We need a small unmanned survey catamaran for our own lake, river and harbour experiments, and for the partner labs that run the same campaigns with us. Two people launch it from a bank. It then runs its lines alone at 3 knots for 7 hours, and it must be able to make 6 knots to get home against a current. Plan on 25 boats a year. Keep it under 60 kg, 2 m long and 1 m wide, so that it goes into the van assembled. It has to work in 300 mm of water, fresh or salt, on days up to 35 °C. Our chargers and bench supplies are for 25.9 V nominal, and the supply must carry 2,450 W with everything flat out.

The instruments are fixed, because we already use them: two side-scan arrays, 300 x 44 x 22 mm, one looking out to each side and 30 degrees down; a current profiler with a 130 mm head; a 33 mm sound velocity probe; a lidar 103 mm across and 72 mm long; a forward camera; and two satellite antennas on 5/8-11 threads, at least 1 m apart for a good heading.

Students will swap instruments and break propellers. Both jobs have to be possible at the waterside with hand tools, and neither may end in a leaking hull. If one hull or both get holed, the boat must stay up and near enough level that we get it and its data back. Anyone standing next to it must be able to cut the thrust at once while the logging carries on. Without the instruments I'd like each boat to cost us no more than 15,000 euros in parts and labour.

**Design reasoning**

**What the brief fixes**

I start with energy. Seven lithium-ion cells in series give 7 x 3.7 = 25.9 V, and with 58 Ah cells that is 1,502 Wh. Spread over 7 hours it is 215 W. Sonar processor, computer, network, lidar and the small loads add up to about 100 W, or 110 W through the converter, so 105 W are left for the motors. I estimate the drag at 120 N at 7 knots. By the square of speed that is 22 N at 3 knots, or 34 W of useful work. The drive must therefore be 32 % efficient from battery to water. That is possible, but it leaves no reserve. The run home at 6 knots comes on top, at 88 x 3.09 / 0.32 + 110 = 960 W, or 160 Wh every ten minutes. The cells must grow by that, once the buyer says how long it lasts, and so must their place in the bay, which the battery case already fills from side to side.

At full power, 2,450 W less the electronics leaves about 1.17 kW for each of two motors. Carrying sets the other load case. I assume 52 kg, and if two people lift by diagonal handles, each handle takes 52 x 9.81 / 2 = 255 N. So far I design for 260 N, but a stumble can double the load and drop the boat on someone. Handles and bridge must hold 510 N a handle.

**Two thrusters and no rudder**

The pontoons' centrelines stand 678 mm apart, so the difference in thrust can steer. One propeller pulling 200 N with the other idle turns the boat with 200 x 0.339 = 68 N m. A rudder would add a linkage in the shallowest, weediest place and do nothing at standstill.

A motor inside the hull would need a shaft seal, and a worn seal is a leaking hull. I let the motor run flooded instead. It is a potted outrunner with a 41 x 50 mm stator. At 2.6 N m the shear in its air gap is 2.6 / (2π x 0.0205² x 0.05) = 20 kPa, which is modest with water as the coolant. At 3,600 rpm that makes 980 W at the shaft. The 108 mm propeller should take about 2.5 N m at a standstill, so it needs no reducer. An ideal open disc of that size and power would pull 260 N, and I count on 200.

The propeller is screwed to the rotor bell, so the shaft carries thrust and no torque. A ceramic 608 ball bearing takes the thrust both ways, and an acetal bush steadies the aft end. Shaft, bell, bearing tube, mount and guard are all stainless steel 316, which keeps aluminium out from under the waterline. Base, nozzle and propeller are printed in PA12, because 50 thrusters a year don't pay for moulds.

The thruster hangs in a pocket under the stern from a 5 mm steel plate. Four M5 screws go up into blind inserts. With 250 N of thrust 78 mm below the hull, each screw of the loaded pair sees 250 x 78 / 156 / 2 = 63 N. The screws between plate and nozzle stand closer together and see 250 x 73 / 22 / 2 = 415 N each, so their inserts in the printed nozzle need a pull test. Four guard screws and two propeller screws change a propeller, and the hull stays sealed.

**Hulls that may be holed**

Empty compartments are the obvious answer, but the profiler's well and the sonar array leave hardly any room for a bulkhead between them. The longest compartment would be 0.7 m long, at the deepest part of the hull. It makes up more than half of what that side displaces, and with it flooded the boat would be nowhere near level. So each hull is filled with closed-cell foam up to 220 mm over the keel. The boat draws 180 mm amidships and trims 2 degrees by the stern, which puts the waterline at 180 + 885 x tan 2° = 211 mm at the transom. The foam is still 9 mm higher there. Sawn blocks fill the deep parts, so the poured foam stays thin and its heat doesn't warp the shell.

Hand-laid glass would be lighter for its stiffness, but it costs days of labour per boat, and the 15,000 euros rule that out. I thermoform the shells in ASA, which stands up to sun. A hull 265 mm deep and about 170 mm wide would thin badly if drawn in one piece. I form it on its side in two halves, each some 100 mm deep, and glue them at a 12 mm stepped lap along stem, keel and transom. The mean wall is 5 mm. I expect the thinnest spots to be near 3.2 mm, and the first halves off the tool must be measured there.

**Joining the pontoons, and keeping the leads dry**

Two aluminium tubes clamped across the decks would be the cheapest bridge, but every lead would lie outside and the electronics would still need a box. I use a formed tunnel roof with sloping legs and a central body on top. Two ring frames stiffen it: a bulkhead in each pontoon, a flanged PA12 frame in each leg, and a folded 4 mm aluminium beam across the bay. As a first sum I hang the whole weight at the centreline between the handles. That gives 255 N x 0.335 m = 85 N m, or 43 N m per beam if both share it evenly, though a diagonal lift also twists the bridge. The beam's waist is 31 mm deep, so its section modulus is 4 x 31² / 6 = 641 mm³ and the stress is 67 MPa. Doubled for a stumble it is 134 MPa, and the 5052-H32 sheet yields near 190 MPa, but the twist isn't in that sum. The bolted and glued joints round it are less certain than the beam, and a lifting test by diagonal handles at the doubled load has to prove beams and joints alike.

Each motor, sonar, profiler and probe lead runs in its own 22 mm hose, bonded into the body's side, the deck and a socket at its fitting. The hoses end in the bay about 200 mm above the water, so a leak at a fitting reaches neither pontoon nor bay, and a lead can be drawn out with the shells shut. The arrays are screwed on from outside over an O-ring. The profiler hangs in an open well with 2 mm round its head, and the probe sits in a second well under a small deck hatch.

**The bay**

The battery stands amidships under a lid with four thumb screws. Computer and sonar processor sit ahead of it, and power electronics behind. Louvres would cool them and let spray in. Instead each end has an 8 mm aluminium plate, with a finned sink standing through the floor into the tunnel's air, and a sealed fan draws air through the forward fins. I estimate 58 °C at the computer on a 35 °C day in shade.

A lanyard at the stern opens the contactor that feeds both motor controllers. The 12 V supply branches off before it, so logging carries on. The bow is 1.5 m from that lanyard, so it needs a stop switch of its own, in series.

**Order of building**

The hull halves are glued first, then wells, bulkheads, blocks and hoses go in, the foam is poured and the deck closes it. Pontoons, tunnel, body and legs are bonded in a jig. The body already carries its camera, mast and stern fittings, which go on at the bench. Thrusters, sonar arrays, profiler, probe, battery and lidar are screwed on last.

**Check against the brief**

- Mass: not shown yet. The estimate is 52 kg against 60, so the larger cells and any strengthening, which aren't in it, must together add less than 8 kg.
- Launch by two people: 26 kg each before those additions, but open until handles and bridge are shown to hold the doubled load.
- Size: met, 1,800 mm long and 882 mm wide over the rub rails.
- 300 mm of water: met. The propeller guard is the deepest point, about 209 mm down with the trim.
- 7 hours at 3 knots: to be tested, and the tightest target here. My sum drains the cells completely, so the larger ones must bring a reserve for this as well as the run home.
- 6 knots: to be tested. Drag should be near 88 N, against about 400 N of pull at a standstill. No charge is set aside for it yet.
- 25.9 V: met.
- 2,450 W: to be tested. That is 95 A, within the ratings of battery manager (120 A), main fuse (125 A) and contactor (150 A), but the 58 Ah cells must give 95 / 58 = 1.6 A per Ah without sagging too far.
- Instruments: all have their places, with the arrays 30 degrees down. The antennas are 1,110 mm apart, so that is met.
- Waterside swaps: met for propellers, with six screws and the hull left shut. The instruments are screwed on too, but drawing a new lead through its hose at the waterside is to be tested. The lidar's lead is the awkward one, as the fore lid must be laid aside before its plug can be pulled.
- Holed hulls: to be tested afloat.
- Stopping with logging alive: met in the circuit, but not yet from the bow, and tried before each boat's first run.
- 35 °C: to be tested in full sun and at full power, against the ratings of computer, cells and motor controllers. The aft sink has no fan, and may need one.
- Salt water: to be tested. The motor's magnet ring has to be magnetic, so it is 430 stainless steel, which resists salt less well than the 316 round it. It needs a protective coating, still to be chosen. The bearing's life in silty water is open too.
- Cost: not costed, so the 15,000 euros are still open. Parts and labour must be added up before release. Formed shells, printed thruster parts and flat laser-cut plates serve it.

I accept two more trade-offs. The bonded bridge can't be taken apart for transport, and the boat itself hides part of the lidar's view below it.

Still to be done, and not yet in the model that follows:

1. Check handles and bridge at the doubled load and strengthen what fails: holds up release.
2. Add the bow's stop switch: holds up release.
3. Size the larger cells and their place in the bay, and check foam height and lifting load with their weight: holds up release.
4. Choose the magnet ring's coating: holds up release.
5. Add up parts and labour against the 15,000 euros: holds up release.

design.py (build123d, millimetres) builds the pieces and their assembly, and ends with product, the parts list, where each made piece names the folder of its shop programs. Its other words: bodies: what moves as one, the first standing still; joins: how the copies of a body hold; joints: a tree, each at 0 in the pose drawn; flexible: thin and springy; cables: drawn only; order: each copy with the way it comes from, and how far; show: about six seconds of the product at work; tube: a soft hose that may be pinched shut; in_place: wound, tied or threaded where it sits; yearly: how many are made in a year; spec: the ratings, loads, sizes and flows of such a product; drives: what moves each axis. Part 1 of 5:

FILE: design.py
"""Survey catamaran. x points aft, y to starboard, z up from the keels."""
import math
from functools import cache
from typing import NamedTuple

from build123d import *


# ---------------------------------------------------------------- shells
WALL, HULL_WALL = 3, 5
BOND = 0.1  # glue line; the shells are bedded on a gap-filling adhesive up to 3 thick
COVE = 5  # inside radius where a wall meets its flange
PORT, STARBOARD = -1, 1
SHEER = 265  # joint between hull and deck
FLANGE = 11.5
FLANGE_ENDS, FLANGE_CORNERS = (-897.5, 897.5), (20, 10)
RAIL_HEIGHT, RAIL_BACK, RAIL_LIP, ARCH_LIP = 14, 2.5, 6.5, 10


class Form(NamedTuple):
    """A formed shell that stands on its rim. Each table has rows along x."""
    plan: tuple  # x, near side, far side at the rim
    crown: tuple  # x, height over the rim
    edge: tuple  # x, radius between wall and crown, lean of the wall
    corners: tuple  # radius in plan, forward and aft
    rake: tuple  # lean of the two end walls
    flanged: bool
    wall: float = WALL


PONTOON_Y = 339
TUNNEL_SIDE = 254  # the pontoons keep their flange along the tunnel, which stands on it
PONTOON = ((-876, 322, 353), (-720, 283, 375), (-590, 262, 389), (-480, TUNNEL_SIDE, 401), (-310, TUNNEL_SIDE, 418), (-190, TUNNEL_SIDE, 427),
           (0, TUNNEL_SIDE, 423), (250, TUNNEL_SIDE, 415), (560, TUNNEL_SIDE, 408), (760, 264, 405), (885, 273, 404))
POCKET_Z = 154  # the bottom rises over the thruster
# The forefoot rises, so that the buoyancy lies under the weight: loaded, the boat draws about 180 and trims 2 degrees by the stern.
KEEL = ((-876, 135), (-720, 112), (-520, 80), (-300, 42), (20, 0), (345, 0), (440, 18), (540, 88), (640, POCKET_Z), (885, POCKET_Z))  # x, z
HULL = Form(PONTOON, tuple((x, SHEER - z) for x, z in KEEL),
            ((-876, 10.5, 0.02), (-840, 11, 0.024), (-720, 24, 0.045), (-420, 42, 0.045), (300, 42, 0.045), (650, 20, 0.06), (850, 12, 0.06), (885, 11.5, 0.06)),
            (11.5, 13), (0.1, 0.06), True, HULL_WALL)
HULL_SEAM, HULL_LAP = 337.5, 12  # y; each hull is formed in two shallow halves, glued at a stepped lap along stem, keel and transom
FOREDECK = ((-880, 9), (-480, 29))  # straight under the handle and the hatch
AFTERDECK = ((620, 38), (888, 12))
DECK = Form(PONTOON, (FOREDECK[0], (-680, 19), FOREDECK[1], (-270, 43), (0, 55), (250, 60), (470, 52), AFTERDECK[0], (754, 25), AFTERDECK[1]),
            ((-876, 10, 1.2), (-720, 15, 0.7), (-480, 27, 0.5), (-270, 42, 0.45), (0, 55, 0.4), (250, 60, 0.4), (470, 52, 0.4), (620, 34, 0.5), (760, 19, 0.6), (885, 10, 0.8)),
            (8, 9), (1.2, 0.8), True)

BODY_RIM = 347
NOSE_X, STERN_X = -499, 597
BODY_HALF = ((NOSE_X, 50), (-418, 93), (-336, 135), (-240, 176), (-134, 202), (0, 209), (150, 208), (297, 204), (447, 200), (STERN_X, 196))
BODY_TOP = ((NOSE_X, 444), (-420, 478), (-336, 507), (-240, 530), (-134, 542), (-20, 543), (120, 535), (240, 523), (357, 509), (477, 495), (STERN_X, 481))
BODY_EDGE, BODY_LEAN, BODY_RAKE = 18, 0.035, (0.05, 0.06)
BODY_SKIRT = 9  # formed so far below the rim, to reach the tunnel amidships
BODY = Form(tuple((x, -w, w) for x, w in BODY_HALF), tuple((x, z - BODY_RIM) for x, z in BODY_TOP),
            ((NOSE_X, BODY_EDGE, BODY_LEAN), (STERN_X, BODY_EDGE, BODY_LEAN)), (21, 21), BODY_RAKE, False)
SEAM_Z, SEAM_SLOPE = 462, 2  # the lids' lower edge rises aft, and the bay inside lies parallel to it
BAY = Pos(0, 0, SEAM_Z) * Rot(0, -SEAM_SLOPE, 0)
SEAMS = (-338, -135, 120, 456)
SEAM_GAP, SHADOW_GAP, SEAM_CORNER = 2, 5, 7
GASKET = 3.5  # sponge, squeezed by 30 %
COAMING_PLAY, COAMING_LAP = 0.2, 22

ROOF = -90  # underside of the tunnel roof in the bay
LEG_SLOPE = math.degrees(math.atan(3 / 4))
HAUNCH = (200, 343)  # y and z of a point on the tunnel's sloping underside
TUNNEL_LEAN, TUNNEL_RADIUS = 3, 55
LEG_FACE, LEG_TOP = (285, 370), 430  # y and z of a point on the leg's slope
LEG_SHOULDER, LEG_FRONT_RADIUS, LEG_BACK_RADIUS = 70, 60, 22
LEG_FRONT, LEG_FRONT_RAKE = (-392, 365), 36  # x and z of a point on the end wall, degrees from upright
LEG_BACK, LEG_BACK_RAKE = (466, 340), 40
TUNNEL_LIP, ARCH_FLARE = 12, 70
TUNNEL_TOE = 20
LEG_COVE = 14  # blend between leg and body
GUTTER_TOP = 286  # the gutter between tunnel and deck is cast full, which laps their joint and shuts the leg
BAY_FILLET = 7  # all round the foot of the body, inside
BELLY_DEPTH = 50
BELLY = Form(((-372, -66, 66), (-290, -104, 104), (-170, -118, 118), (150, -118, 118), (500, -104, 104)), ((-372, BELLY_DEPTH + WALL), (500, BELLY_DEPTH + WALL)),
             ((-372, 18, 0.1), (500, 18, 0.1)), (40, 30), (0.2, 0.15), True)
BELLY_FLANGE = 15
SINK_X, SINK_WINDOW = (-208, 290), (175, 92)  # each heat sink stands through a window in the belly
SINK, SINK_FINS, SINK_FIN = (165, 88, 2), 13, (1.5, 18)  # its base; fins, thick and high
# A fan draws the tunnel's air through the fins under computer and sonar processor, so that they are cooled at rest too; the bay stays shut
DUCT_X, DUCT_WALL, DUCT_FLANGE, DUCT_PLAY = (-292, -25), 2.5, 12, 0.7
FAN_X, FAN, FAN_BORE, FAN_SCREW, FAN_GUARD, FAN_LEAD_X = -60, (60, 15), 57, 25, 2, 112

# ---------------------------------------------------------------- lids
LID_SCREWS = (((-325, -64), (-325, 64), (-252, -138), (-252, 138)), (), ((136, -113), (136, 0), (136, 113), (236, -172), (236, 172), (340, -170), (340, 170), (443, -113), (443, 0), (443, 113)))
FOOT_SCREWS = ((-147, -113), (-147, 0), (-147, 113))  # through the lidar bracket and the fore lid
THUMB_SCREWS = ((-121, 0), (108, 0), (-9, -175), (-9, 175))
HATCHES = ((-305, -168, 90, 150), (-102, 90, 150, 150), (158, 422, 148, 148))  # x, x, half width at each
HATCH_CORNER, SPONGE_SIDE = 20, 5
BEADS, BEAD_WIDTH = (SEAMS[0] - 15, SEAMS[-1] + 14), 10
RIVET_NUT_D = 6
STIFFENER, STIFFENER_WALL = (15, 280), 1.5  # square tubes that keep the middle hatch's seal squeezed between its screws
LID_STIFFENERS, COAMING_STIFFENERS = (-91, 79), (-134, 122)  # x

# ---------------------------------------------------------------- in and on the pontoons
HANDLE_X, HANDLE_Y, HANDLE_PITCH, HANDLE_HEIGHT = (-735, 780), (335, 339), 100, 42
HANDLE_POST, HANDLE_BAR, HANDLE_WIDTH, HANDLE_SEAT = 22, 15, 20, 8
HANDLE_PLATE, HANDLE_TAP = (126, 20, 15), 10.5  # tapped blind, so that no water follows the screws
PANEL = 6  # bulkheads and the frames' webs
BULKHEADS = ((-660, 1), (-330, 1), (381, -1))  # x of the smaller face, and the way to the other
# Closed-cell foam fills each hull to above the waterline, so that a hole or a forgotten plug lets in next to nothing
FOAM_TOP, FOAM_GAP = 220, 0.5  # it is drawn so far clear of the fittings that it is poured round
# Sawn blocks, glued to the bulkheads, fill the deep parts, so that the pour round them stays thin and its heat doesn't warp the hull
FORE_FOAM, WELL_FOAM, MID_FOAM = (150, 100, 110), (410, 120, 130), (240, 120, 130)  # the long one lies to starboard, where there is no profiler
FORE_FOAM_Y, MID_FOAM_Y, FOAM_COVER = 328, 334, 15
LIMBER_D, SUMP_D = 24, 36  # what gathers on the foam runs through the bulkheads and down a shaft to the drain
DRAIN_X, DRAIN_Y, DRAIN_D, DRAIN_FLANGE, DRAIN_THREAD = 410, 318, 20, (34, 2.5), 14  # where the keel begins to rise, beside the seam
# Two ring frames carry the bridge: each is a bulkhead in both pontoons, a flanged frame in both legs, and a beam bolted across the bay
FRAMES = BULKHEADS[1:]
FRAME_WIDTH, FRAME_FLANGE, FRAME_TOE, FRAME_HOLE = 32, 4, (354, 334), (250, 358, 24)  # y of each toe; y, z and diameter
BEAM_THICK, BEAM_BEND, BEAM_TAB, BEAM_Z, BEAM_WAIST = 4, 5, 34, (373, 426), 395
BEAM_BOLT, BEAM_BOLT_Z = 22, (381, 405)  # along the tab, and heights
# Each lead runs in a conduit from the bay to its fitting, so that it is drawn in and out with the shells shut. The conduits are bonded
# into every wall that they pass and end about 200 over the waterline: what leaks at a fitting reaches neither pontoon nor bay
CONDUIT_D, CONDUIT_BORE, CONDUIT_BEND, CONDUIT_MOUTH = 22, 18, 60, 12  # the bore lets a lead's plug round the bends; a steel spiral in its wall keeps the hose round down to R45
SOCKET_D, SOCKET_DEPTH = 28, 18  # for a conduit's end
BODY_LEADS = {"probe": (-222, 390, 26), "sonar": (115, 385, 26), "profiler": (80, 385, 26), "motor": (308, 386, 28)}  # x, z, run to the first bend
DECK_LEADS = {"probe": (-245, 64), "sonar": (115, 54), "profiler": (80, 54), "motor": (310, 54)}  # x, run from the second bend
UNDER_DECK = 66  # run to the third bend
GROMMET_HOLE = 14  # passes a 13 mm plug
DECK_VENT = (-365, 320)  # the pontoon breathes into the leg, and the leg into the tunnel

WELL = Vector(-192, -339.5)
WELL_RADIUS, WELL_WALL, WELL_FLOOR = 75, 2.5, 226
WELL_TAIL_X, WELL_TAIL_SIDES = 6, (-285, -358, -392)
WELL_TUBE_D, WELL_TUBE_BORE = 140, 134  # clears a 130 mm profiler head
WELL_PLAY, WELL_SKIRT = 1.5, 15  # the liner floats on the tube's ledge, and is sealed from above once deck and leg have placed it
WELL_LAP, WELL_GAP = 14, 0.5  # of each well's flange on the hull's bottom; round the well in the hull's opening
PROFILER_D, PROFILER_FACE, PROFILER_BOLT_R = 100, 32, 38  # it hangs by four M6 in its end cap
HANGER_D, HANGER_THICK, HANGER_BOLTS = 146, 8, ((95, -16), (95, 16))

PROBE = Vector(-568, 326)
PROBE_D, PROBE_FLOOR = 33, 215
PROBE_ROOM, PROBE_FLANGE = (72, 50), (120, 74)
PROBE_BOLT = 27
PROBE_Z, PROBE_LEAD_Z = (94, 232, 238), 257  # tip, shoulder, plug; the tip stays inside the line of the keel, which takes the ground
PROBE_SLOT = (6, 25, 20)  # over the tip, high, wide
CHANNEL_X, CHANNEL_WIDTH, CHANNEL_END = (-630, -480), 37, 8  # a groove in the forefoot leads the stream through that slot
CHANNEL_ROOF, CHANNEL_ROOF_LENGTH = 128, 46
PROBE_AIRWAY = (6, 3)  # under the probe's flange
HATCH, HATCH_THICK, HATCH_GASKET, HATCH_SQUEEZE = (138, 98), 6, 2, 0.3
HATCH_SCREWS = [(x, y) for x in (-50, 50) for y in (-24, 24)]
BREATHER, BREATHER_D = (26, 0), 4  # lets the air out of the well as the water rises in it

SONAR_X, SONAR_Y, SONAR_Z = 185, 385, 36.5
SONAR, SONAR_TILT, SONAR_TOE = (300, 44, 22), 30, 1.7
SONAR_WINDOW, SONAR_WINDOW_Y, SONAR_WINDOW_CORNER = (314, 60, 57), 380, 8
SONAR_BOLT, SONAR_LEAD, SONAR_LAP = 135, -70, 12
SONAR_RING, SONAR_GROOVE = (22, 3), (21.6, 29.6, 2.3)  # O-ring round the lead; its groove's diameters and depth

# ---------------------------------------------------------------- thruster: z runs aft along the shaft, x up
THRUSTER_X, THRUSTER_Z = 725, 76
HUB_D, HUB_BORE, HUB_FACE, HUB_BACK, HUB_GAP = 58, 52, 5, 20, 1.5
WEB_FRONT, WEB_BACK = 9, 14
STRUT_ANGLES, STRUT_TIP, STRUT_WIDTH, STRUT_Z = (45, 135, 225, 315), 61, 10, (14, 26)
STRUT_SCREW_Z, STRUT_SEAT = 20.5, 63.5
NOSE_TIP, NOSE_SCREW_Y, NOSE_SEAT = -34, 22, -5
NOSE_NOTCH, NOSE_NOTCH_WALL = 6.4, 2  # over each screw's head, open to the side and walled off from the hollow
LEAD_D, LEAD_X, LEAD_Z = 9, 20.9, -26
# A ceramic 608 ball bearing, which runs in water, takes the thrust both ways; the bush aft only steadies the shaft.
BEARING_D, BEARING_WIDTH, BEARING_LAND, BEARING_RELIEF = 22, 7, 12.5, 18
TUBE_FLANGE_D, TUBE_SHOULDER_D, TUBE_SEAT_D, TUBE_BORE = 36, 22, 18, 13
TUBE_Z = (WEB_BACK, 23, 28, 78)  # front, flange, stator seat, back
TUBE_SCREW_R, TUBE_SCREW_ANGLES = 14.5, (60, 180, 300)
SHAFT_D, SHAFT_SEAT_D, SHAFT_THREAD, SHAFT_NECK, SHAFT_RELIEF = 10, 8, 6, 4.6, 2
SHAFT_Z = (4, WEB_BACK + BEARING_WIDTH, 81.5, 103.5)  # front, the bearing's shoulder, the bell's shoulder, back
SHAFT_PLAY = 0.2  # the bush closes in by half of it when it is pressed home and wet
SHAFT_WASHER = (6.4, 12, 1.6)
BUSH_LENGTH, BUSH_FLANGE_D, BUSH_FLANGE = 12, 17, 1.5
BUSH_PRESS, SHAFT_PRESS, SLIP = 0.09, 0.03, 0.04
PIN_D, PIN_ANGLES, RING_PIN = 2, (45, 225), (8, 84)  # length and z; the propeller's hub covers both
RING_PIN_HOLE = 8.5
KEY_D, KEY_LENGTH, KEY_Z = 3, 4, 33
STATOR_D, STATOR_LENGTH, STATOR_TAIL = 41, 50, 4  # 2.6 N m is 20 kPa of shear in the air gap
RING_D, RING_BORE, RING_Z = 53, 46, (31, 86.5)  # its wall carries the magnets' flux from pole to pole
BELL_D, BELL_BACK, BELL_HUB_D, BELL_HUB_BACK, BELL_HOLE_R, BELL_VENT_D = 50, 89.5, 18, 93.5, 16, 6
PROPELLER_D, PROPELLER_PITCH, BLADE_Z = 108, 120, 42  # at a standstill, 2.5 N m and 200 N at 3,600 rpm
PROPELLER_SEAT, SPINNER_TIP = BELL_HUB_BACK, 114
BLADE = ((20, 30, 6), (30, 38, 5), (40, 44, 4), (48, 42, 3.2), (55, 30, 2.6))  # radius, chord, thickness
NOZZLE_INSIDE = ((60.5, 14), (56.8, 19), (55.5, 30), (55.5, 52), (57, 84))  # radius, z
NOZZLE_OUTSIDE = ((59.5, 84), (64, 52), (66, 26), (64.8, 17))
PAD_X = 73
PAD_SCREWS = [(y, z) for y in (-11, 11) for z in (44, 66)]
MOUNT, MOUNT_X = (208, 50, POCKET_Z - THRUSTER_Z - PAD_X), 760  # of the same steel as its guard and screws
MOUNT_SCREWS = [(x, y) for x in (-78, 78) for y in (-16, 16)]
MOUNT_RING, MOUNT_GROOVE, GLAND_WAY = (30, 2.5), (30, 36.4, 1.9), 26
BACKING, BACKING_BOSS = (184, 84, 6), (14, 15)  # blind inserts: a thruster is changed from outside, and no water follows its screws
HOOD_HEIGHT, HOOD_BEND = 28, 40  # over the gland, with an elbow to the motor's conduit
GUARD_D, GUARD_X, GUARD_BEND, GUARD_RAKE = 8, (-93, 93), 20, 58
GUARD_FOOT, GUARD_SCREW_Y = (16, 48, 4), 16  # screwed on from below, so that a propeller is changed with the mount left sealed

# ---------------------------------------------------------------- on the central body
LIDAR_X, LIDAR_Z, LIDAR_D, LIDAR_LENGTH = -171, 138, 103, 72  # in the bay
LIDAR_BAND = (19, 57)
LIDAR_DOWELS = 88.9  # with a 1/4-20 screw between them, the lidar's own pattern
LIDAR_WASHER = (7.1, 15.9, 1.6)
DOWEL_D, DOWEL_LENGTH, DOWEL_HOLE = 4, 8, 3.9  # pressed half way into the bracket
BRACKET_THICK, BRACKET_HALF, BRACKET_GUSSET_Y, BRACKET_FOOT, BRACKET_HEEL = 6, 130, 50, 4, -138
LIDAR_GLAND = (-208, 112)
PLINTH_X, PLINTH_TOP, PLINTH_RADIUS, PLINTH_LEAN, PLINTH_COVE = -401, 516, 48, 12, 10
PLINTH_LEAD_X, PLINTH_FOOT = -394, 450
WEEP_X, WEEP_D = PLINTH_X - PLINTH_RADIUS + 6, 5  # drains the plinth
STAND_SIDE, STAND_WALL, STAND_LENGTH, STAND_TURN, STAND_SCREW, STAND_HOLE = 50, 3, 38, -45, 15, 8.5
STUD_D, STUD_BODY, STUD_FLATS, STUD_HEX = 24, 31, 21, 14
STUD_THREAD, STUD_PITCH, STUD_TOP, STUD_TAIL = 15.875, 2.309, 18, 16  # 5/8-11 UNC, the survey antenna mount
STUD_WASHER = (8.4, 40, 2)  # under the aft stud
DOME_D, DOME_Z, DOME_CONE = 148, (21, 35, 65), (38, 78)  # underside, widest, top
MAST_X, MAST_FOOT_D, MAST_SOCKET_Z, MAST_TIP, MAST_SCREW_R, MAST_ROOF = 530, 70, 547, 887, 20.5, 8
RADIO_D, RADIO_LENGTH, RADIO_THREAD, RADIO_TAIL, N_PLUG = 36, 108, 16, 19, 26
CAMERA_Z, BEZEL, BEZEL_SCREW, BEZEL_RING, BEZEL_BORE = 405, (52, 3), 20, (44, 6), 32
WINDOW_D, WINDOW_THICK, WINDOW_SHEET = 37.6, 3, 4  # its rim is milled to size from the thicker sheet, whose middle stands in the bezel's bore
PAD_SHEET, PAD_SET = 2, 1.6  # a rubber gasket under each outside fitting, free and squeezed
DOUBLER, MAST_DOUBLER, WING_DOUBLER = 3, (76, 150), 44  # plates that spread a knock into the shell
STUB_PLATE, STUB_PLATE_AT, STUB_X, STUB_Z, STUB_SCREW = (108, 62, 3), (513, 420), (-25, 31), 4, (48, 25)
STUB_BASE, STUB_WHIP = (34, 30), (20, 102)
STERN_FITTINGS = {"socket": (-130, 427, 20), "main": (-11, 431, 20), "gland": (42, 425, 12), "stop": (138, 422, 16)}  # y, z, thread
WING_Y, WING_THICK, WING_BEND, WING_TAB, WING_ROOT = 108, 3, 4, 34, (403, 460)
WING = ((636, 523), (754, 533), (741, 487), (634, 461), (616, 403))  # x and z
WING_SLOTS = (((648, 490), (730, 506)), ((644, 474), (724, 492)))
WING_SCREW_Y, WING_SCREW_PITCH, WING_GASKET = 87, 27, 26
PLATFORM_X, PLATFORM_TOP, PLATFORM_TABS, PLATFORM_TAB = (640, 746), 515, (662, 724), 22
AFT_ANTENNA_X = 709
FLOAT_ENDS, FLOAT = ((622, 172, 306), (622, 204, 354)), (20, 58)
VENTS = ((540, 70), (-365, -145), (-365, 145))  # in the tunnel roof, under the bay and each leg

# ---------------------------------------------------------------- inside the bay
FLOOR = ROOF + WALL + BOND - BELLY_DEPTH + WALL
# Each end of the bay has its own heat plate and sink; the battery stands between them on rails, and touches neither.
HEAT_PLATES, HEAT_PLATE_THICK = {"fore": (-308, -109, 73), "aft": (162, 420, 73)}, 8  # x, x, half width
FIXING_X, FIXING_Y = {"fore": (-290, -192), "aft": (174, 406)}, 62
DECK_LEVEL = FLOOR + BOND + HEAT_PLATE_THICK
TRAY, SHELF, PILLAR = 6, 3, 110
TRAY_TOP = DECK_LEVEL + TRAY
SHELF_TOP = TRAY_TOP + PILLAR + SHELF
PLATES = {"fore tray": (-297, -109, 92, 108), "aft tray": (162, 418, 88, 88), "aft shelf": (162, 418, 88, 88)}  # x, x, half width at each
SHELF_SLOT = (294, 26, 150)  # x, length, width
LEAK_SENSOR, LEAK_SENSOR_AT = (24, 14, 6), (138, 45)
PACK_X, PACK_SHEET, PACK_HEIGHT, PACK_FLANGE, PACK_BOLT_X, PACK_SCREW = -6, 2, 130, 22, 85, (55, 119)
PACK_RAIL = (30, 188, HEAT_PLATE_THICK)
CELL, CELL_COUNT, CELL_POST, POST_HEIGHT = (148, 27, 106), 7, 55, 3
CELL_PAD, CELL_PAD_SET, HOLD_DOWN, HOLD_DOWN_X = 3, 2, (12, 190, 22), 20  # each cell swells into its own pads, and its posts stay put
CELL_PITCH, PACK_LINER = CELL[1] + CELL_PAD_SET, 1
# Cells and pads are stacked between two end plates, pressed to length in a fixture and strapped; the block then drops into its case.
END_PLATE, STRAP, STRAP_Z, STACK_PLAY = (144, 104, 3), (12, 0.6), (26, 80), 1
STACK_HALF = (CELL_PITCH * CELL_COUNT - CELL_PAD_SET) / 2 + END_PLATE[2]
BUS_BAR, LUG_REACH, WAVE_WASHER = (CELL_PITCH + 18, 18, 2), 18, 0.5
PACK_HALF = STACK_HALF + STACK_PLAY
CELL_FOOT, COVER_HALF = PACK_SHEET + PACK_LINER, CELL[0] / 2 + STACK_PLAY + PACK_LINER
PACK_TOP = DECK_LEVEL + PACK_HEIGHT + PACK_SHEET
EAR, SOCKET = 3, 6


class Unit(NamedTuple):
    """A bought box with an ear at each end. Its sockets stand on top, or on an end face."""
    plate: str
    at: tuple  # x, y, degrees
    size: tuple
    sockets: dict  # x, y, diameter
    ends: dict = {}  # which end, y, diameter


UNITS = {
    "Sonar processor": Unit("fore tray", (-242, 15, 90), (128, 84, 50), {"port": (-48, -24, 13), "starboard": (48, -24, 13), "power": (-48, 24, 10), "net": (48, 24, 10), "time": (-48, 0, 9)}),
    "Navigation unit": Unit("fore tray", (-152, -78, 0), (56, 46, 32), {"fore": (-18, -10, 9), "aft": (18, -10, 9), "data": (18, 10, 9), "sonar": (0, 10, 9), "lidar": (-18, 10, 9)}),
    "Lidar interface": Unit("fore tray", (-242, -78, 0), (44, 30, 20), {"lidar": (-14, 0, 10), "net": (0, 7, 10), "power": (0, -7, 9), "time": (14, 0, 9)}),
    "Computer": Unit("fore tray", (-155, 0, 90), (84, 84, 36), {"power": (-10, -30, 10), "profiler": (-30, 0, 13), "navigation": (-30, -30, 10), "helm": (30, -30, 10), "bus": (10, -30, 10), "net": (20, 6, 10), "probe": (20, 30, 13)}),
    "Network switch": Unit("fore tray", (-153.5, 78, 0), (68, 48, 24), {"computer": (-8, -12, 10), "camera": (-8, 12, 10), "sonar": (-24, 12, 10), "lidar": (-24, -12, 10), "power": (24, -12, 10), "radio": (24, 12, 10), "modem": (8, 12, 10)}),
    "Fuse block": Unit("aft tray", (206, 0, 90), (96, 46, 26), {"pack": (0, 12, 13), "aux": (36, 12, 10), "precharge": (-36, 12, 10), "out": (-12, -12, 13), "in": (12, -12, 13), "port": (-36, -12, 13), "starboard": (36, -12, 13)}),
    "Contactor": Unit("aft tray", (274, 0, 90), (42, 42, 42), {"in": (-11, 0, 13), "out": (11, 0, 13), "coil": (0, -14, 7)}),
    "Converter": Unit("aft tray", (272, -64, 0), (56, 40, 20), {"in": (-18, -8, 10), "out": (22, 10, 10)}),
    "Motor controller": Unit("aft tray", (350, 34, 0), (72, 44, 24), {"power": (-26, 0, 13), "signal": (-6, 0, 7), "motor": (14, 0, 14), "bus in": (-14, -15, 7), "bus out": (-14, 15, 7)}),
    "Modem": Unit("aft shelf", (358, -50, 0), (66, 54, 18), {}, {"main": (1, -19, 9), "diversity": (1, 19, 9), "power": (-1, -19, 9), "net": (-1, 19, 10)}),
    "Receiver": Unit("aft shelf", (354, 42, 0), (44, 30, 14), {}, {"out": (-1, 9, 6)}),
    "Battery manager": Unit("pack", (PACK_X, 0, 0), (96, 110, 16), {"plus": (-LUG_REACH - 19, -28, 13), "minus": (LUG_REACH + 19, 28, 13), "switch": (36, -36, 8), "balance": (-LUG_REACH - 19, 28, 9), "bus in": (-LUG_REACH - 19, 0, 8), "bus out": (18, -46, 8)},
                            {"out": (1, 22, 13), "charge": (1, -22, 10)}),
}
BOARD, BOARD_HOLE, BOARD_LIFT = (88, 64, 1.6), (39, 27), 10 - SHELF
BOARD_AT = {"Power board": (230, -42), "Helm board": (230, 42)}
BOARD_PLUGS = {"Power board": {"in": (34, 0), "computer": (-34, -13), "sonar": (-34, 0), "switch": (-34, 13), "modem": (18, -23), "helm": (0, 23), "lidar": (0, -23), "fan": (-18, -23)},
               "Helm board": {"power": (0, -24), "port": (35, -14), "starboard": (35, -2), "receiver": (35, 12), "stop": (18, 25), "coil": (22, -24), "computer": (-35, 0), "leak": (-35, -14), "precharge": (-28, 25)}}


# ---------------------------------------------------------------- curves and skins
UP = Vector(0, 0, 1)
BASE = (Align.CENTER, Align.CENTER, Align.MIN)
TOP = (Align.CENTER, Align.CENTER, Align.MAX)
FAR = 2000


def tan(degrees):
    return math.tan(math.radians(degrees))


def curve(rows, x):
    """The rows' values at x, on a fair curve that never overshoots them."""
    def rate(i):
        return [(b - a) / (rows[i + 1][0] - rows[i][0]) for a, b in zip(rows[i], rows[i + 1])]

    def slope(i):
        if i in (0, len(rows) - 1):
            return rate(max(i - 1, 0))
        return [2 * p * q / (p + q) if p * q > 0 else 0 for p, q in zip(rate(i - 1), rate(i))]

    k = min(max(sum(row[0] <= x for row in rows) - 1, 0), len(rows) - 2)
    h = rows[k + 1][0] - rows[k][0]
    t = min(max((x - rows[k][0]) / h, 0), 1)
    past = x - rows[k][0] - t * h
    return [(1 + 2 * t) * (1 - t) ** 2 * a + t * (1 - t) ** 2 * h * p + t * t * (3 - 2 * t) * b + t * t * (t - 1) * h * q + past * (q if t else p)
            for a, b, p, q in zip(rows[k], rows[k + 1], slope(k), slope(k + 1))][1:]


def gradient(rows, x, column=0):
    return curve(rows, x + 0.5)[column] - curve(rows, x - 0.5)[column]


def stations(plan, corners, grow=0, ends=None):
    """For each side of a plan: its forward corner, its length and its aft corner, as (point, outward, x of the rows)."""
    sides = []
    for column, way in enumerate((-1, 1)):
        def at(x):
            out = Vector(-way * gradient(plan, x, column), way).normalized()
            return Vector(x, curve(plan, x)[column]) + out * grow, out, x

        turns = []
        for end, radius, aft in zip(ends or (plan[0][0] - grow, plan[-1][0] + grow), corners, (-1, 1)):
            x = end
            for _ in range(12):
                point, out, _ = at(x)
                x += end - aft * radius - (point - out * radius).X
            point, out, _ = at(x)
            normals = (out, (out + Vector(aft, 0)).normalized(), Vector(aft, 0))
            turns.append([(point + (n - out) * radius, n, x) for n in normals][::aft])
        first, last = turns[0][0][2], turns[1][0][2]
        count = round((plan[-1][0] - plan[0][0]) / 25)
        sides.append([turns[0], [at(first + (last - first) * k / count) for k in range(count + 1)], turns[1]])
    return sides


def ring_edges(ring):
    return [[Edge.make_three_point_arc(*bow), Edge.make_spline(side, parameters=list(range(len(side)))), Edge.make_three_point_arc(*stern)] for bow, side, stern in ring]


def ring_wire(ring):
    near, far = ring_edges(ring)
    return Wire([*near, Edge.make_line(ring[0][2][2], ring[1][2][2]), *far[::-1], Edge.make_line(ring[1][0][0], ring[0][0][0])])


def outline(plan, corners, grow=0, ends=None):
    return ring_wire([[[s[0] for s in run] for run in side] for side in stations(plan, corners, grow, ends)])


def fan(a, b):
    """Five directions at even angles from a to b."""
    middle = (a + b).normalized()
    return [a, (a + middle).normalized(), middle, (middle + b).normalized(), b]


def profile(form, station, way, depth, skirt):
    """Points up the wall and over its edge at one station, on the skin that lies depth under the outer one."""
    point, out, x = station
    radius, lean = curve(form.edge, x)
    along = (x - form.plan[0][0]) / (form.plan[-1][0] - form.plan[0][0])
    rise = Vector(form.rake[0] * (1 - along) - form.rake[1] * along, -way * lean, 1)
    wall = (out - UP * out.dot(rise)).normalized()
    point += UP * form.wall * form.flanged
    centre = point - wall * radius
    crown = UP
    for _ in range(12):
        touch = centre + crown * radius
        crown = Vector(-gradient(form.crown, touch.X), 0, 1).normalized()
        centre += rise * (curve(form.crown, touch.X)[0] - touch.Z)
    edge = [centre + n * (radius - depth) for n in fan(wall, crown)]
    if not form.flanged:
        return [point - wall * depth + rise * (wall.Z * depth - skirt)] + edge
    cove = point + wall * COVE + rise * COVE * (1 - wall.Z)
    return [cove - n * (COVE + depth) for n in fan(UP, wall)] + edge


@cache
def skin(form, depth, skirt=0):
    """The faces of a shell's skin, lofted through rings, and the wire on which they stand."""
    grid = [[[profile(form, s, way, depth, skirt) for s in run] for run in side] for side, way in zip(stations(form.plan, form.corners), (-1, 1))]
    rings = [[[[points[k] for points in run] for run in side] for side in grid] for k in range(len(grid[0][0][0]))]
    wires = [ring_wire(ring) for ring in rings]
    bands = [wires[:-5]] * form.flanged + [wires[-6:-4], wires[-5:]]
    faces = [face for band in bands for face in Shell.make_loft(band, ruled=len(band) == 2).faces()]
    return faces + [Face.make_surface_from_curves(a, b) for a, b in zip(*ring_edges(rings[-1]))], wires[0]


def sewn(faces):
    solid = Solid(Shell(faces))
    return solid.fix()


@cache
def plug(form, depth=0, skirt=0):
    """All that a skin encloses, down to its foot, or by skirt further."""
    faces, foot = skin(form, depth, skirt)
    return sewn([*faces, Face(foot)])


def formed(form, trim=None, skirt=0):
    """The shell, one wall thick. trim: the outline of its flange."""
    (outer, outer_foot), (inner, inner_foot) = skin(form, 0, skirt), skin(form, form.wall, skirt)
    if not form.flanged:
        return sewn([*outer, *inner, Face(outer_foot, [inner_foot])])
    border = [Face.extrude(edge, UP * form.wall) for edge in trim.edges()]
    return sewn([*outer, *inner, *border, Face(trim, [inner_foot]), Face(Pos(0, 0, form.wall) * trim, [outer_foot])])


def largest(shape):
    return max(shape.solids(), key=lambda solid: solid.volume)


def sided(shape, side):
    """The starboard shape, or its mirror image for port."""
    return shape if side == STARBOARD else shape.mirror(Plane.XZ)


# ---------------------------------------------------------------- the bodies from which the shells are cut
DECK_TOP = SHEER + WALL


def inside(rows, depth):
    """The rows of a curve that runs depth inside this one."""
    return [(x, curve(rows, x)[0] - depth * math.hypot(1, gradient(rows, x))) for x in (*range(NOSE_X, STERN_X - 12, 24), STERN_X)]


def body_rake(x):
    return BODY_RAKE[0] - sum(BODY_RAKE) * (x - NOSE_X) / (STERN_X - NOSE_X)


NOSE_RAKE, STERN_RAKE = (body_rake(corner[0][2]) for corner in stations(BODY.plan, BODY.corners)[0][::2])
COAMING = Form(tuple((x, -w, w) for x, w in inside(BODY_HALF, WALL + COAMING_PLAY)), tuple(inside(BODY.crown, WALL + GASKET)),
               tuple((x, r - WALL, lean) for x, r, lean in BODY.edge), (18, 18), BODY_RAKE, False)


def flange_outline(grow=0):
    return outline(PONTOON, tuple(r + grow for r in FLANGE_CORNERS), FLANGE + grow, (FLANGE_ENDS[0] - grow, FLANGE_ENDS[1] + grow))


def as_hull(shape, side=STARBOARD):
    return sided(shape.mirror(Plane.XY.offset(SHEER / 2)), side)


def as_deck(shape, side=STARBOARD):
    return sided(Pos(0, 0, SHEER) * shape, side)


def as_body(shape):
    return Pos(0, 0, BODY_RIM) * shape


def body_plug(depth=0):
    return as_body(plug(BODY, depth, BODY_SKIRT))


def deck_z(x):
    return SHEER + curve(DECK.crown, x)[0]


def top_z(x):
    return curve(BODY_TOP, x)[0]


def bay_point(x, y, z):
    return (BAY * Pos(x, y, z)).position


@cache
def tunnel_body(rise=0.0, foot=DECK_TOP):
    """The room under the tunnel, grown by rise."""
    wall_y = TUNNEL_SIDE - FLANGE + rise + (DECK_TOP - foot) * tan(TUNNEL_LEAN)
    haunch_z = HAUNCH[1] + rise / math.cos(math.radians(LEG_SLOPE))
    knee = (haunch_z - foot - (wall_y - HAUNCH[0]) * tan(LEG_SLOPE)) / (1 - tan(TUNNEL_LEAN) * tan(LEG_SLOPE))
    with BuildPart() as room:
        with BuildSketch(Plane.YZ):
            half = [(wall_y, foot), (wall_y - knee * tan(TUNNEL_LEAN), foot + knee)]
            Polygon(*half, (0, haunch_z + HAUNCH[0] * tan(LEG_SLOPE)), *[(-y, z) for y, z in half[::-1]], align=None)
        extrude(amount=680, both=True)
        split(bisect_by=Plane(BAY).offset(ROOF + rise), keep=Keep.BOTTOM)
        fillet([e for e in room.edges() if e.length > 1000 and e.center().Z > foot + 1], TUNNEL_RADIUS + rise)
    return room.part


def raked(point, rake, aft, shift=0):
    """An end wall's plane, looking outward."""
    return Plane((point[0], 0, point[1]), (0, 1, 0), (aft * math.cos(math.radians(rake)), 0, math.sin(math.radians(rake)))).offset(shift)


@cache
def bridge_body(depth=0):
    """The starboard half of the bridge, depth under its outer skin."""
    foot, top = SHEER - 10, LEG_TOP - depth
    face_z = LEG_FACE[1] - depth / math.cos(math.radians(LEG_SLOPE))
    with BuildPart() as bridge:
        with BuildSketch(Plane.YZ) as section:
            Polygon((0, foot), *[(LEG_FACE[0] + (face_z - z) / tan(LEG_SLOPE), z) for z in (foot, top)], (0, top), align=None)
            fillet(section.vertices().group_by(Axis.Y)[-1].sort_by(Axis.X)[-1], LEG_SHOULDER - depth)
        extrude(amount=700, both=True)
        for point, rake, aft, radius in ((LEG_FRONT, LEG_FRONT_RAKE, -1, LEG_FRONT_RADIUS), (LEG_BACK, LEG_BACK_RAKE, 1, LEG_BACK_RADIUS)):
            end = raked(point, rake, aft, -depth)
            split(bisect_by=end, keep=Keep.BOTTOM)
            face = bridge.faces().filter_by(end)[0]
            fillet([e for e in face.edges() if e.center().Z > foot + 1 and e.center().Y > 1], radius - depth)
    return bridge.part


def arch_line(aft, shift=0):
    """The tunnel's end as seen from the side, from the foot up: a flare from the rub rail into the rake of the leg."""
    (x, z), rake = (LEG_BACK, LEG_BACK_RAKE) if aft > 0 else (LEG_FRONT, LEG_FRONT_RAKE)
    out = Vector(aft * math.cos(math.radians(rake)), math.sin(math.radians(rake)))
    up = Vector(-aft * out.Y, abs(out.X))
    centre = Vector(x, z) + out * (TUNNEL_LIP + ARCH_FLARE)
    centre += up * ((DECK_TOP + 1 + ARCH_FLARE - centre.Y) / up.Y)
    down = Vector(0, -1)
    arc = [centre + n * (ARCH_FLARE - shift) for n in (down, (down - out).normalized(), -out)]
    return arc + [arc[2] + up * 170]


@cache
def arch_span(shift=0, toe=0):
    """All that lies between the tunnel's two ends, which stand out by shift; toe: how much of each flare's tip is left off."""
    fore, aft = arch_line(-1, shift), arch_line(1, shift)
    with BuildPart() as span:
        with BuildSketch(Plane.XZ):
            with BuildLine():
                ThreePointArc(*fore[:3])
                Polyline(fore[2], fore[3], aft[3], aft[2])
                ThreePointArc(*aft[:3])
                Polyline(aft[0], (aft[0].X, SHEER - 30), (fore[0].X, SHEER - 30), fore[0])
            make_face()
            with Locations(((fore[0].X + aft[0].X) / 2, 0)):
                Rectangle(aft[0].X - fore[0].X - 2 * toe, FAR, mode=Mode.INTERSECT)
        extrude(amount=300, both=True)
    return span.part


def body_outline(z, grow=0):
    """The central body's outline at a height."""
    h = z - BODY_RIM
    return outline(BODY.plan, tuple(r + grow for r in BODY.corners), grow - h * BODY_LEAN, (NOSE_X + h * NOSE_RAKE - grow, STERN_X + h * STERN_RAKE + grow))


def prism(wire, z0, z1):
    return Solid.extrude(Pos(0, 0, z0) * Face(wire), UP * (z1 - z0))


def slab(x0, x1, z0=-FAR / 2, z1=FAR / 2, y0=-FAR / 2, y1=FAR / 2):
    return Solid.make_box(x1 - x0, y1 - y0, z1 - z0, Plane((x0, y0, z0)))


# ---------------------------------------------------------------- places
SIDES = (PORT, STARBOARD)
AFT, FLIP = Vector(1, 0, 0), Rot(180, 0, 0)
OTHER_WELL = {PORT: "probe", STARBOARD: "profiler"}


def facing(point, normal, x_dir=(0, 1, 0)):
    """A place whose z looks along normal."""
    normal = Vector(normal).normalized()
    x_dir = Vector(x_dir) - normal * normal.dot(Vector(x_dir))
    return Location(Plane(point, x_dir, normal))


def lifted(places, z):
    return [place * Pos(0, 0, z) for place in places]


def behind(places, depth):
    """The same places on the far face of a wall, looking away from it."""
    return [place * Pos(0, 0, -depth) * FLIP for place in places]


def across(vector, side):
    return Vector(vector.X, side * vector.Y, vector.Z)


def on_top(x, y):
    """On the body's top; x is measured in the bay."""
    world = x
    for _ in range(4):
        world += x - (BAY.inverse() * Pos(world, y, top_z(world))).position.X
    return facing((world, y, top_z(world)), (-gradient(BODY_TOP, world), 0, 1), (1, 0, 0))


def on_side(x, z, side):
    half = curve(BODY_HALF, x)[0] - (z - BODY_RIM) * BODY_LEAN
    slope = gradient(BODY_HALF, x)
    shear = body_rake(x)
    return facing((x + shear * (z - BODY_RIM), side * half, z), (-slope, side, BODY_LEAN + slope * shear), (1, 0, 0))


def on_stern(y, z):
    return facing((STERN_X + (z - BODY_RIM) * STERN_RAKE, y, z), (1, 0, -STERN_RAKE))


def on_deck(x, y):
    return facing((x, y, deck_z(x)), (-gradient(DECK.crown, x), 0, 1), (1, 0, 0))


def on_shoulder(x, side):
    """On the deck's inboard shoulder, under the leg."""
    station = (Vector(x, curve(PONTOON, x)[0]), Vector(gradient(PONTOON, x), -1).normalized(), x)
    radius = curve(DECK.edge, x)[0]
    edge, centre = profile(DECK, station, -1, 0, 0), profile(DECK, station, -1, radius, 0)[-1]
    normal = (edge[-3] + edge[-2] - centre * 2).normalized()
    return facing(across(centre + normal * radius + UP * SHEER, side), across(normal, side), (1, 0, 0))


def on_keel(x, y):
    return facing((x, y, curve(KEEL, x)[0]), (gradient(KEEL, x), 0, -1))


def drain_place(side):
    return on_keel(DRAIN_X, side * DRAIN_Y)


def axis(place, *heights):
    return [(place * Pos(0, 0, z)).position for z in heights]


def z_of(place):
    return place.z_axis.direction


def handle_places(side):
    return [on_deck(x, side * y) for x, y in zip(HANDLE_X, HANDLE_Y)]


def handle_bolts(side):
    return [place * Pos(way * HANDLE_PITCH / 2, 0) for place in handle_places(side) for way in (-1, 1)]


def deck_ways(side):
    return [on_shoulder(x, side) for name, (x, _) in DECK_LEADS.items() if name != OTHER_WELL[side]]


def body_ways(side):
    return [on_side(x, z, side) for name, (x, z, _) in BODY_LEADS.items() if name != OTHER_WELL[side]]


def under_deck(name, side):
    """Where a conduit turns along the pontoon."""
    return axis(on_shoulder(DECK_LEADS[name][0], side), -UNDER_DECK)[0]


def deck_vent(side):
    return on_deck(DECK_VENT[0], side * DECK_VENT[1])


def beam_wall(k, side):
    """On the body's side, where a beam is bolted to it: x runs along the tab from the beam's face, y along the bend, up or down."""
    x, way = FRAMES[k]
    wall = Plane(on_side(x + way * BEAM_BOLT, sum(BEAM_BOLT_Z) / 2, side))
    corner = wall.origin - wall.x_dir * ((wall.origin.X - x) / wall.x_dir.X)
    return Plane(corner, wall.x_dir * way, wall.z_dir)


def beam_bolts(k, side):
    wall = beam_wall(k, side)
    up = math.copysign(1, wall.y_dir.Z) * wall.y_dir
    return [facing(wall.origin + wall.x_dir * BEAM_BOLT + up * (z - wall.origin.Z), wall.z_dir, wall.x_dir) for z in BEAM_BOLT_Z]


def sonar_place(side):
    """The middle of the array; z is the way it looks."""
    tilt, toe = math.radians(SONAR_TILT), math.radians(SONAR_TOE)
    looks = Vector(math.sin(toe) * math.cos(tilt), math.cos(toe) * math.cos(tilt), -math.sin(tilt))
    return facing((SONAR_X, side * SONAR_Y, SONAR_Z), across(looks, side), (math.cos(toe), -side * math.sin(toe), 0))


def sonar_window_place(side):
    """On the keel, at the middle of the window's inboard edge."""
    return Pos(SONAR_X, side * SONAR_WINDOW_Y) * Rot(0, 0, -side * SONAR_TOE)


def sonar_lead_place(side):
    return sonar_place(side) * Pos(SONAR_LEAD, 0, -SONAR[2] / 2)


def sonar_socket(side):
    return sonar_lead_place(side) * Pos(0, 0, -6)


def sonar_bolts(side):
    return [sonar_place(side) * Pos(way * SONAR_BOLT, 0, -SONAR[2] / 2) for way in (-1, 1)]


def thruster(side):
    return facing((THRUSTER_X, side * PONTOON_Y, THRUSTER_Z), (1, 0, 0), (0, 0, 1))


def pocket(side, x=0, y=0, z=0):
    """On the hull's bottom over the thruster."""
    return Pos(MOUNT_X + x, side * PONTOON_Y + y, POCKET_Z + z)


def both(*places):
    """These places in each thruster."""
    return [thruster(side) * place for side in SIDES for place in places]


def radial(angle, r, z):
    return Rot(0, 0, angle) * facing((r, 0, z), (1, 0, 0))


def unit_places(name):
    plate, (x, y, turn) = UNITS[name][:2]
    z = TRAY_TOP if "tray" in plate else SHELF_TOP if "shelf" in plate else PACK_TOP
    return [Pos(x, side * y, z) * Rot(0, 0, turn) for side in (SIDES if name == "Motor controller" else (1,))]


def unit_bolts(plate):
    """In the bay, on the plate's top."""
    return [place * Pos(way * (unit.size[0] / 2 + 5.5), 0) for name, unit in UNITS.items() if unit.plate == plate for place in unit_places(name) for way in (-1, 1)]


def unit_sockets(name):
    """On the unit, the tip of each socket, looking the way that its lead leaves, and its diameter."""
    (length, _, height), tops, ends = UNITS[name][2:]
    return {**{socket: (Pos(x, y, height + SOCKET), d) for socket, (x, y, d) in tops.items()},
            **{socket: (facing((way * (length / 2 + SOCKET), y, height / 2), (way, 0, 0)), d) for socket, (way, y, d) in ends.items()}}


def in_bay(places):
    return [BAY * place for place in places]


def fixings(end):
    return [(x, side * FIXING_Y) for x in FIXING_X[end] for side in SIDES]


def corners(x, y):
    return [(a * x, b * y) for a in (-1, 1) for b in (-1, 1)]


LEAD_HOLE = (THRUSTER_X + LEAD_Z - MOUNT_X, 0)
GUARD_SCREWS = [(x, way * GUARD_SCREW_Y) for x in GUARD_X for way in (-1, 1)]
PAD_HOLES = [(THRUSTER_X + z - MOUNT_X, y) for y, z in PAD_SCREWS]
TUBE_SCREWS = [Rot(0, 0, angle) * Pos(TUBE_SCREW_R, 0, WEB_FRONT) * FLIP for angle in TUBE_SCREW_ANGLES]

NOSE_SCREWS = [Pos(0, way * NOSE_SCREW_Y, WEB_FRONT) * FLIP for way in (-1, 1)]
STRUT_ENDS = [radial(angle, STRUT_TIP, STRUT_SCREW_Z) for angle in STRUT_ANGLES]
PAD_INSERTS = [facing((PAD_X, y, z), (1, 0, 0)) for y, z in PAD_SCREWS]
PROPELLER_SCREWS = [Pos(way * BELL_HOLE_R, 0, PROPELLER_SEAT) for way in (-1, 1)]
SHAFT_ENDS = [Pos(0, 0, TUBE_Z[0]) * FLIP, Pos(0, 0, BELL_HUB_BACK)]
BACKING_Z = HULL_WALL + BOND
BACKING_SEATS = [Pos(spot) * FLIP for spot in MOUNT_SCREWS]
HOOD_MOUTH = facing((LEAD_HOLE[0] - HOOD_BEND, 0, HOOD_HEIGHT + HOOD_BEND), (-1, 0, 0))
RING_PIN_PLACES = [radial(angle, RING_D / 2, RING_PIN[1]) for angle in PIN_ANGLES]
KEY_PLACE = radial(180, TUBE_BORE / 2, KEY_Z)
HATCH_PLACE = on_deck(PROBE.X, PROBE.Y)
HATCH_BOLTS = [HATCH_PLACE * Pos(spot) for spot in HATCH_SCREWS]
PROBE_BOLTS = [Pos(PROBE.X + way * PROBE_BOLT, PROBE.Y, PROBE_FLOOR) for way in (-1, 1)]
WELL_LEAD_PLACE = facing((WELL_TAIL_X - SOCKET_DEPTH, *tuple(under_deck("profiler", PORT))[1:]), (-1, 0, 0))
PROBE_LEAD_PLACE = facing((PROBE.X + PROBE_ROOM[0] / 2, PROBE.Y, PROBE_LEAD_Z), (-1, 0, 0))
WELL_PLACE = Pos(WELL.X, WELL.Y, WELL_FLOOR)
PROFILER_BOLTS = [WELL_PLACE * Rot(0, 0, angle) * Pos(PROFILER_BOLT_R, 0) for angle in (45, 135, 225, 315)]
LID_SPOTS = ([*LID_SCREWS[0], *FOOT_SCREWS], THUMB_SCREWS, LID_SCREWS[2])
LIDAR_PLACE = BAY * facing((LIDAR_X, 0, LIDAR_Z), (-1, 0, 0))
LIDAR_BOLT = LIDAR_PLACE * Pos(0, 0, -BRACKET_THICK) * FLIP
DOWEL_PLACES = [LIDAR_PLACE * Pos(0, way * LIDAR_DOWELS / 2) for way in (-1, 1)]
STAND_PLACE = Pos(PLINTH_X, 0, PLINTH_TOP) * Rot(0, 0, STAND_TURN)
STAND_BOLTS = [STAND_PLACE * Pos(0, way * STAND_SCREW) for way in (-1, 1)]
STUD_SEATS = [Pos(PLINTH_X, 0, PLINTH_TOP + STAND_SIDE), Pos(AFT_ANTENNA_X, 0, PLATFORM_TOP)]
STUD_PLACES = [STUD_SEATS[0], STUD_SEATS[1] * Pos(0, 0, STUD_WASHER[2])]
MAST_PLACE = facing((MAST_X, 0, top_z(MAST_X)), (-gradient(BODY_TOP, MAST_X), 0, 1), (1, 0, 0))
MAST_SEAT = MAST_PLACE * Pos(0, 0, PAD_SET)
PLINTH_LEAD_PLACE = facing((PLINTH_LEAD_X, 0, top_z(PLINTH_LEAD_X)), (-gradient(BODY_TOP, PLINTH_LEAD_X), 0, 1))
WEEP_PLACE = facing((WEEP_X, 0, top_z(WEEP_X)), (-1, 0, -gradient(BODY_TOP, WEEP_X)))
MAST_BOLTS = [MAST_PLACE * Rot(0, 0, angle) * Pos(MAST_SCREW_R, 0) for angle in (0, 120, 240)]
CAMERA_PLACE = facing((NOSE_X + (CAMERA_Z - BODY_RIM) * NOSE_RAKE, 0, CAMERA_Z), (-1, 0, NOSE_RAKE))
BEZEL_BOLTS = [CAMERA_PLACE * Pos(spot) for spot in corners(BEZEL_SCREW, BEZEL_SCREW)]
STUB_PLACE = on_side(STUB_PLATE_AT[0] + 4, STUB_PLATE_AT[1], PORT)
STUB_BOLTS = [STUB_PLACE * Pos(spot) for spot in corners(*STUB_SCREW)]
STUBS = [STUB_PLACE * Pos(x, STUB_Z) for x in STUB_X]
FITTINGS = {name: on_stern(y, z) for name, (y, z, _) in STERN_FITTINGS.items()}
WING_PLACES = [on_stern(side * WING_SCREW_Y, sum(WING_ROOT) / 2) for side in SIDES]
WING_BOLTS = [place * Pos(0, way * WING_SCREW_PITCH / 2) for place in WING_PLACES for way in (-1, 1)]
BEAM_BOLTS = [place for side in SIDES for k in range(len(FRAMES)) for place in beam_bolts(k, side)]
VENT_PLACES = [BAY * Pos(*spot, ROOF) * FLIP for spot in VENTS]
BELLY_PLACE = BAY * Pos(0, 0, ROOF + 2 * WALL + BOND)
DUCT_TOP, DUCT_FLOOR = FLOOR - WALL - BOND, DECK_LEVEL - HEAT_PLATE_THICK - SINK[2] - SINK_FIN[1] - DUCT_PLAY
FAN_PLACE = Pos(FAN_X, 0, DUCT_FLOOR - DUCT_WALL) * FLIP
FAN_BOLTS = [FAN_PLACE * Pos(spot) for spot in corners(FAN_SCREW, FAN_SCREW)]
FAN_LEAD_PLACE = BAY * Pos(FAN_LEAD_X, 0, FLOOR)
PACK = BAY * Pos(PACK_X, 0, DECK_LEVEL)
CELL_Y = [(k - (CELL_COUNT - 1) / 2) * CELL_PITCH for k in range(CELL_COUNT)]
POST_TOP = CELL_FOOT + CELL[2] + POST_HEIGHT
LUG_SPOTS = [(way * (CELL_POST - LUG_REACH), way * CELL_Y[-1]) for way in (-1, 1)]
PACK_LEADS = [*LUG_SPOTS, (LUG_SPOTS[0][0], CELL_Y[-1])]
BOARD_BOLTS = [Pos(x + a, y + b, SHELF_TOP) for x, y in BOARD_AT.values() for a, b in corners(*BOARD_HOLE)]
ANTENNA_PLUG = facing((-54, 0, -1), (-0.88, 0, -0.48))


# ---------------------------------------------------------------- features that many pieces share
def bore(places, d, depth, proud=1):
    """Cuts a hole at each place, from proud above it to depth below."""
    add([place * Solid.make_cylinder(d / 2, depth + proud, Plane((0, 0, -depth))) for place in places], mode=Mode.SUBTRACT)


def drilled(places, d, depth):
    """Cuts a blind hole at each place, which ends in the drill's point."""
    add([place * turned((0, 1), (d / 2, 1), (d / 2, -depth), (0, -depth - d / 2 / tan(59))) for place in places], mode=Mode.SUBTRACT)


def tap_drill(d, depth):
    """Diameter and depth of the hole under a blind thread."""
    pitch = {5: 0.8, 6: 1}[d]
    return d - pitch, round(depth + 1.6 * pitch, 1)


def blind_thread(places, d, depth):
    bore(places, d, depth)
    drilled(places, *tap_drill(d, depth))


def groove(place, inner, outer, depth):
    add(place * turned((inner / 2, -depth), (outer / 2, -depth), (outer / 2, 1), (inner / 2, 1)), mode=Mode.SUBTRACT)


def conduit_socket(place, way=CONDUIT_BORE):
    """A socket for a conduit that ends at the place and leaves against its z; way: the hole that leads on."""
    boss([place], SOCKET_D, SOCKET_DEPTH)
    bore([place], CONDUIT_D, SOCKET_DEPTH + 1, 0)
    bore([place], way, 1, 8)


def boss(places, d, depth):
    add([place * Solid.make_cylinder(d / 2, depth, Plane((0, 0, -depth))) for place in places])


def through(places, d):
    bore([place * Rot(0, 0, 60) for place in places], d, WALL + 2, 2)


def turned(*points):
    """A body of revolution about z, from (radius, z) corners."""
    return Solid.revolve(Face(Wire.make_polygon([(r, 0, z) for r, z in points])), 360, Axis.Z)


def rounded_strip(fore, aft, half, radius):
    with BuildSketch() as plan:
        with Locations(((fore + aft) / 2, 0)):
            RectangleRounded(aft - fore, 2 * half, radius)
    return plan.sketch


def top_layer(low, high):
    """What lies between two heights over the body's top."""
    xs = range(-400, 501, 15)
    lines = [[(p := Vector(x, -250, top_z(x))) + Vector(-gradient(BODY_TOP, x), 0, 1).normalized() * height for x in xs] for height in (low, high)]
    edges = [Edge.make_spline(line) for line in lines] + [Edge.make_line(lines[0][k], lines[1][k]) for k in (0, -1)]
    return Solid.extrude(Face(Wire(edges)), (0, 500, 0))


# ---------------------------------------------------------------- pontoons
def sonar_window(side, grow=0):
    length, width, height = SONAR_WINDOW
    with BuildPart() as window:
        with BuildSketch(Plane(sonar_window_place(side)).offset(-5)):
            with Locations((0, side * width / 2)):
                RectangleRounded(length + 2 * grow, width + 2 * grow, SONAR_WINDOW_CORNER + grow)
        extrude(amount=5 + height + grow)
    return window.part


def keyhole(grow=0):
    """The scallop in plan: the profiler's well, and a tail for its hanger and lead."""
    inboard, tail, root = WELL_TAIL_SIDES
    with BuildSketch() as plan:
        with Locations(WELL):
            Circle(WELL_RADIUS)
        Polygon((WELL.X, inboard), (WELL.X, root), (WELL_TAIL_X, tail), (WELL_TAIL_X, inboard), align=None)
        fillet(plan.vertices().filter_by_position(Axis.X, WELL.X + 10, WELL.X + WELL_RADIUS - 5), 30)
        fillet(plan.vertices().filter_by_position(Axis.X, WELL_TAIL_X - 1, WELL_TAIL_X + 1), 10)
        if grow:
            offset(amount=grow)
    return plan.sketch.face().outer_wire()


def hull_holes(side):
    """Place and diameter of each screw hole over the thruster, and of the drain."""
    return [(pocket(side, *spot) * FLIP, 5.5) for spot in MOUNT_SCREWS] + [(drain_place(side), DRAIN_D)]


def well_opening(side, grow=0):
    """In plan, the hole in the hull's bottom: round for the profiler's tube, long for the probe's channel."""
    with BuildSketch() as plan:
        if side == PORT:
            with Locations(WELL):
                Circle(WELL_TUBE_D / 2 + WELL_GAP + grow)
        else:
            fore, aft = CHANNEL_X
            with Locations(((fore + aft) / 2, PROBE.Y)):
                RectangleRounded(aft - fore + 2 * (CHANNEL_END + grow), CHANNEL_WIDTH + 2 * (WELL_WALL + WELL_GAP + grow), 8 + grow)
    return plan.sketch.wire()


def seam_line(depth):
    """Along the seam over flange, stem, keel and transom, depth under the hull's skin: x to the right, z up."""
    plane = Plane.XZ.offset(-HULL_SEAM)
    cut = plane.to_local_coords(as_hull(plug(HULL, depth)).intersect(Face.make_rect(2 * FAR, FAR, plane)).faces()[0])
    keel = Wire(cut.edges().filter_by(GeomType.BSPLINE))
    ends = sorted((keel @ 0, keel @ 1), key=lambda end: end.X)
    return Wire([*keel.edges(), *[Edge.make_line(end, (x + math.copysign(1, x), end.Y)) for end, x in zip(ends, FLANGE_ENDS)]])


def seam_section(depth, z):
    """All that lies between that line and a height above or below it."""
    line = seam_line(depth)
    with BuildSketch() as section:
        with BuildLine():
            add(line)
            Polyline(line @ 0, ((line @ 0).X, z), ((line @ 1).X, z), line @ 1)
        make_face()
    return section.sketch


def hull_rim(outboard):
    """Where a half ends at the seam, looking toward the other half."""
    way = -1 if outboard else 1
    return Plane((0, HULL_SEAM + way * HULL_LAP / 2 - BOND * (not outboard), 0), (1, 0, 0), (0, way, 0))


@cache
def half_shell(outboard):
    """One half of the starboard hull. At the lap, the outboard half keeps the outer part of the wall, and the other the inner."""
    rim = hull_rim(outboard)
    with BuildPart() as half:
        add(as_hull(formed(HULL, flange_outline())))
        split(bisect_by=rim, keep=Keep.BOTTOM)
        with BuildSketch(Plane.XZ.offset(-rim.origin.Y)):
            add(seam_section(HULL_WALL / 2, SHEER + 1) if outboard else seam_section(HULL_WALL / 2 + BOND, -5))
        extrude(amount=HULL_LAP, dir=-rim.z_dir, mode=Mode.SUBTRACT)
        if not outboard:  # past the stem's point the lap runs straight on, to leave its tool
            extrude(Plane.XZ.offset(-HULL_SEAM) * seam_section(HULL_WALL + BOND, SHEER + 1), amount=HULL_LAP, dir=rim.z_dir, mode=Mode.SUBTRACT)
    return half.part


def hull(side, outboard):
    with BuildPart() as shell:
        add(sided(half_shell(outboard), side))
        add([sonar_window(side), prism(well_opening(side), -5, SHEER / 2)], mode=Mode.SUBTRACT)
        for place, d in (*hull_holes(side), (pocket(side, *LEAD_HOLE) * FLIP, GLAND_WAY)):
            bore([place], d, HULL_WALL + 3, 3)
    return shell.part


def make_port_hull():
    return hull(PORT, True)


def make_port_inner_hull():
    return hull(PORT, False)


def make_starboard_hull():
    return hull(STARBOARD, True)


def make_starboard_inner_hull():
    return hull(STARBOARD, False)
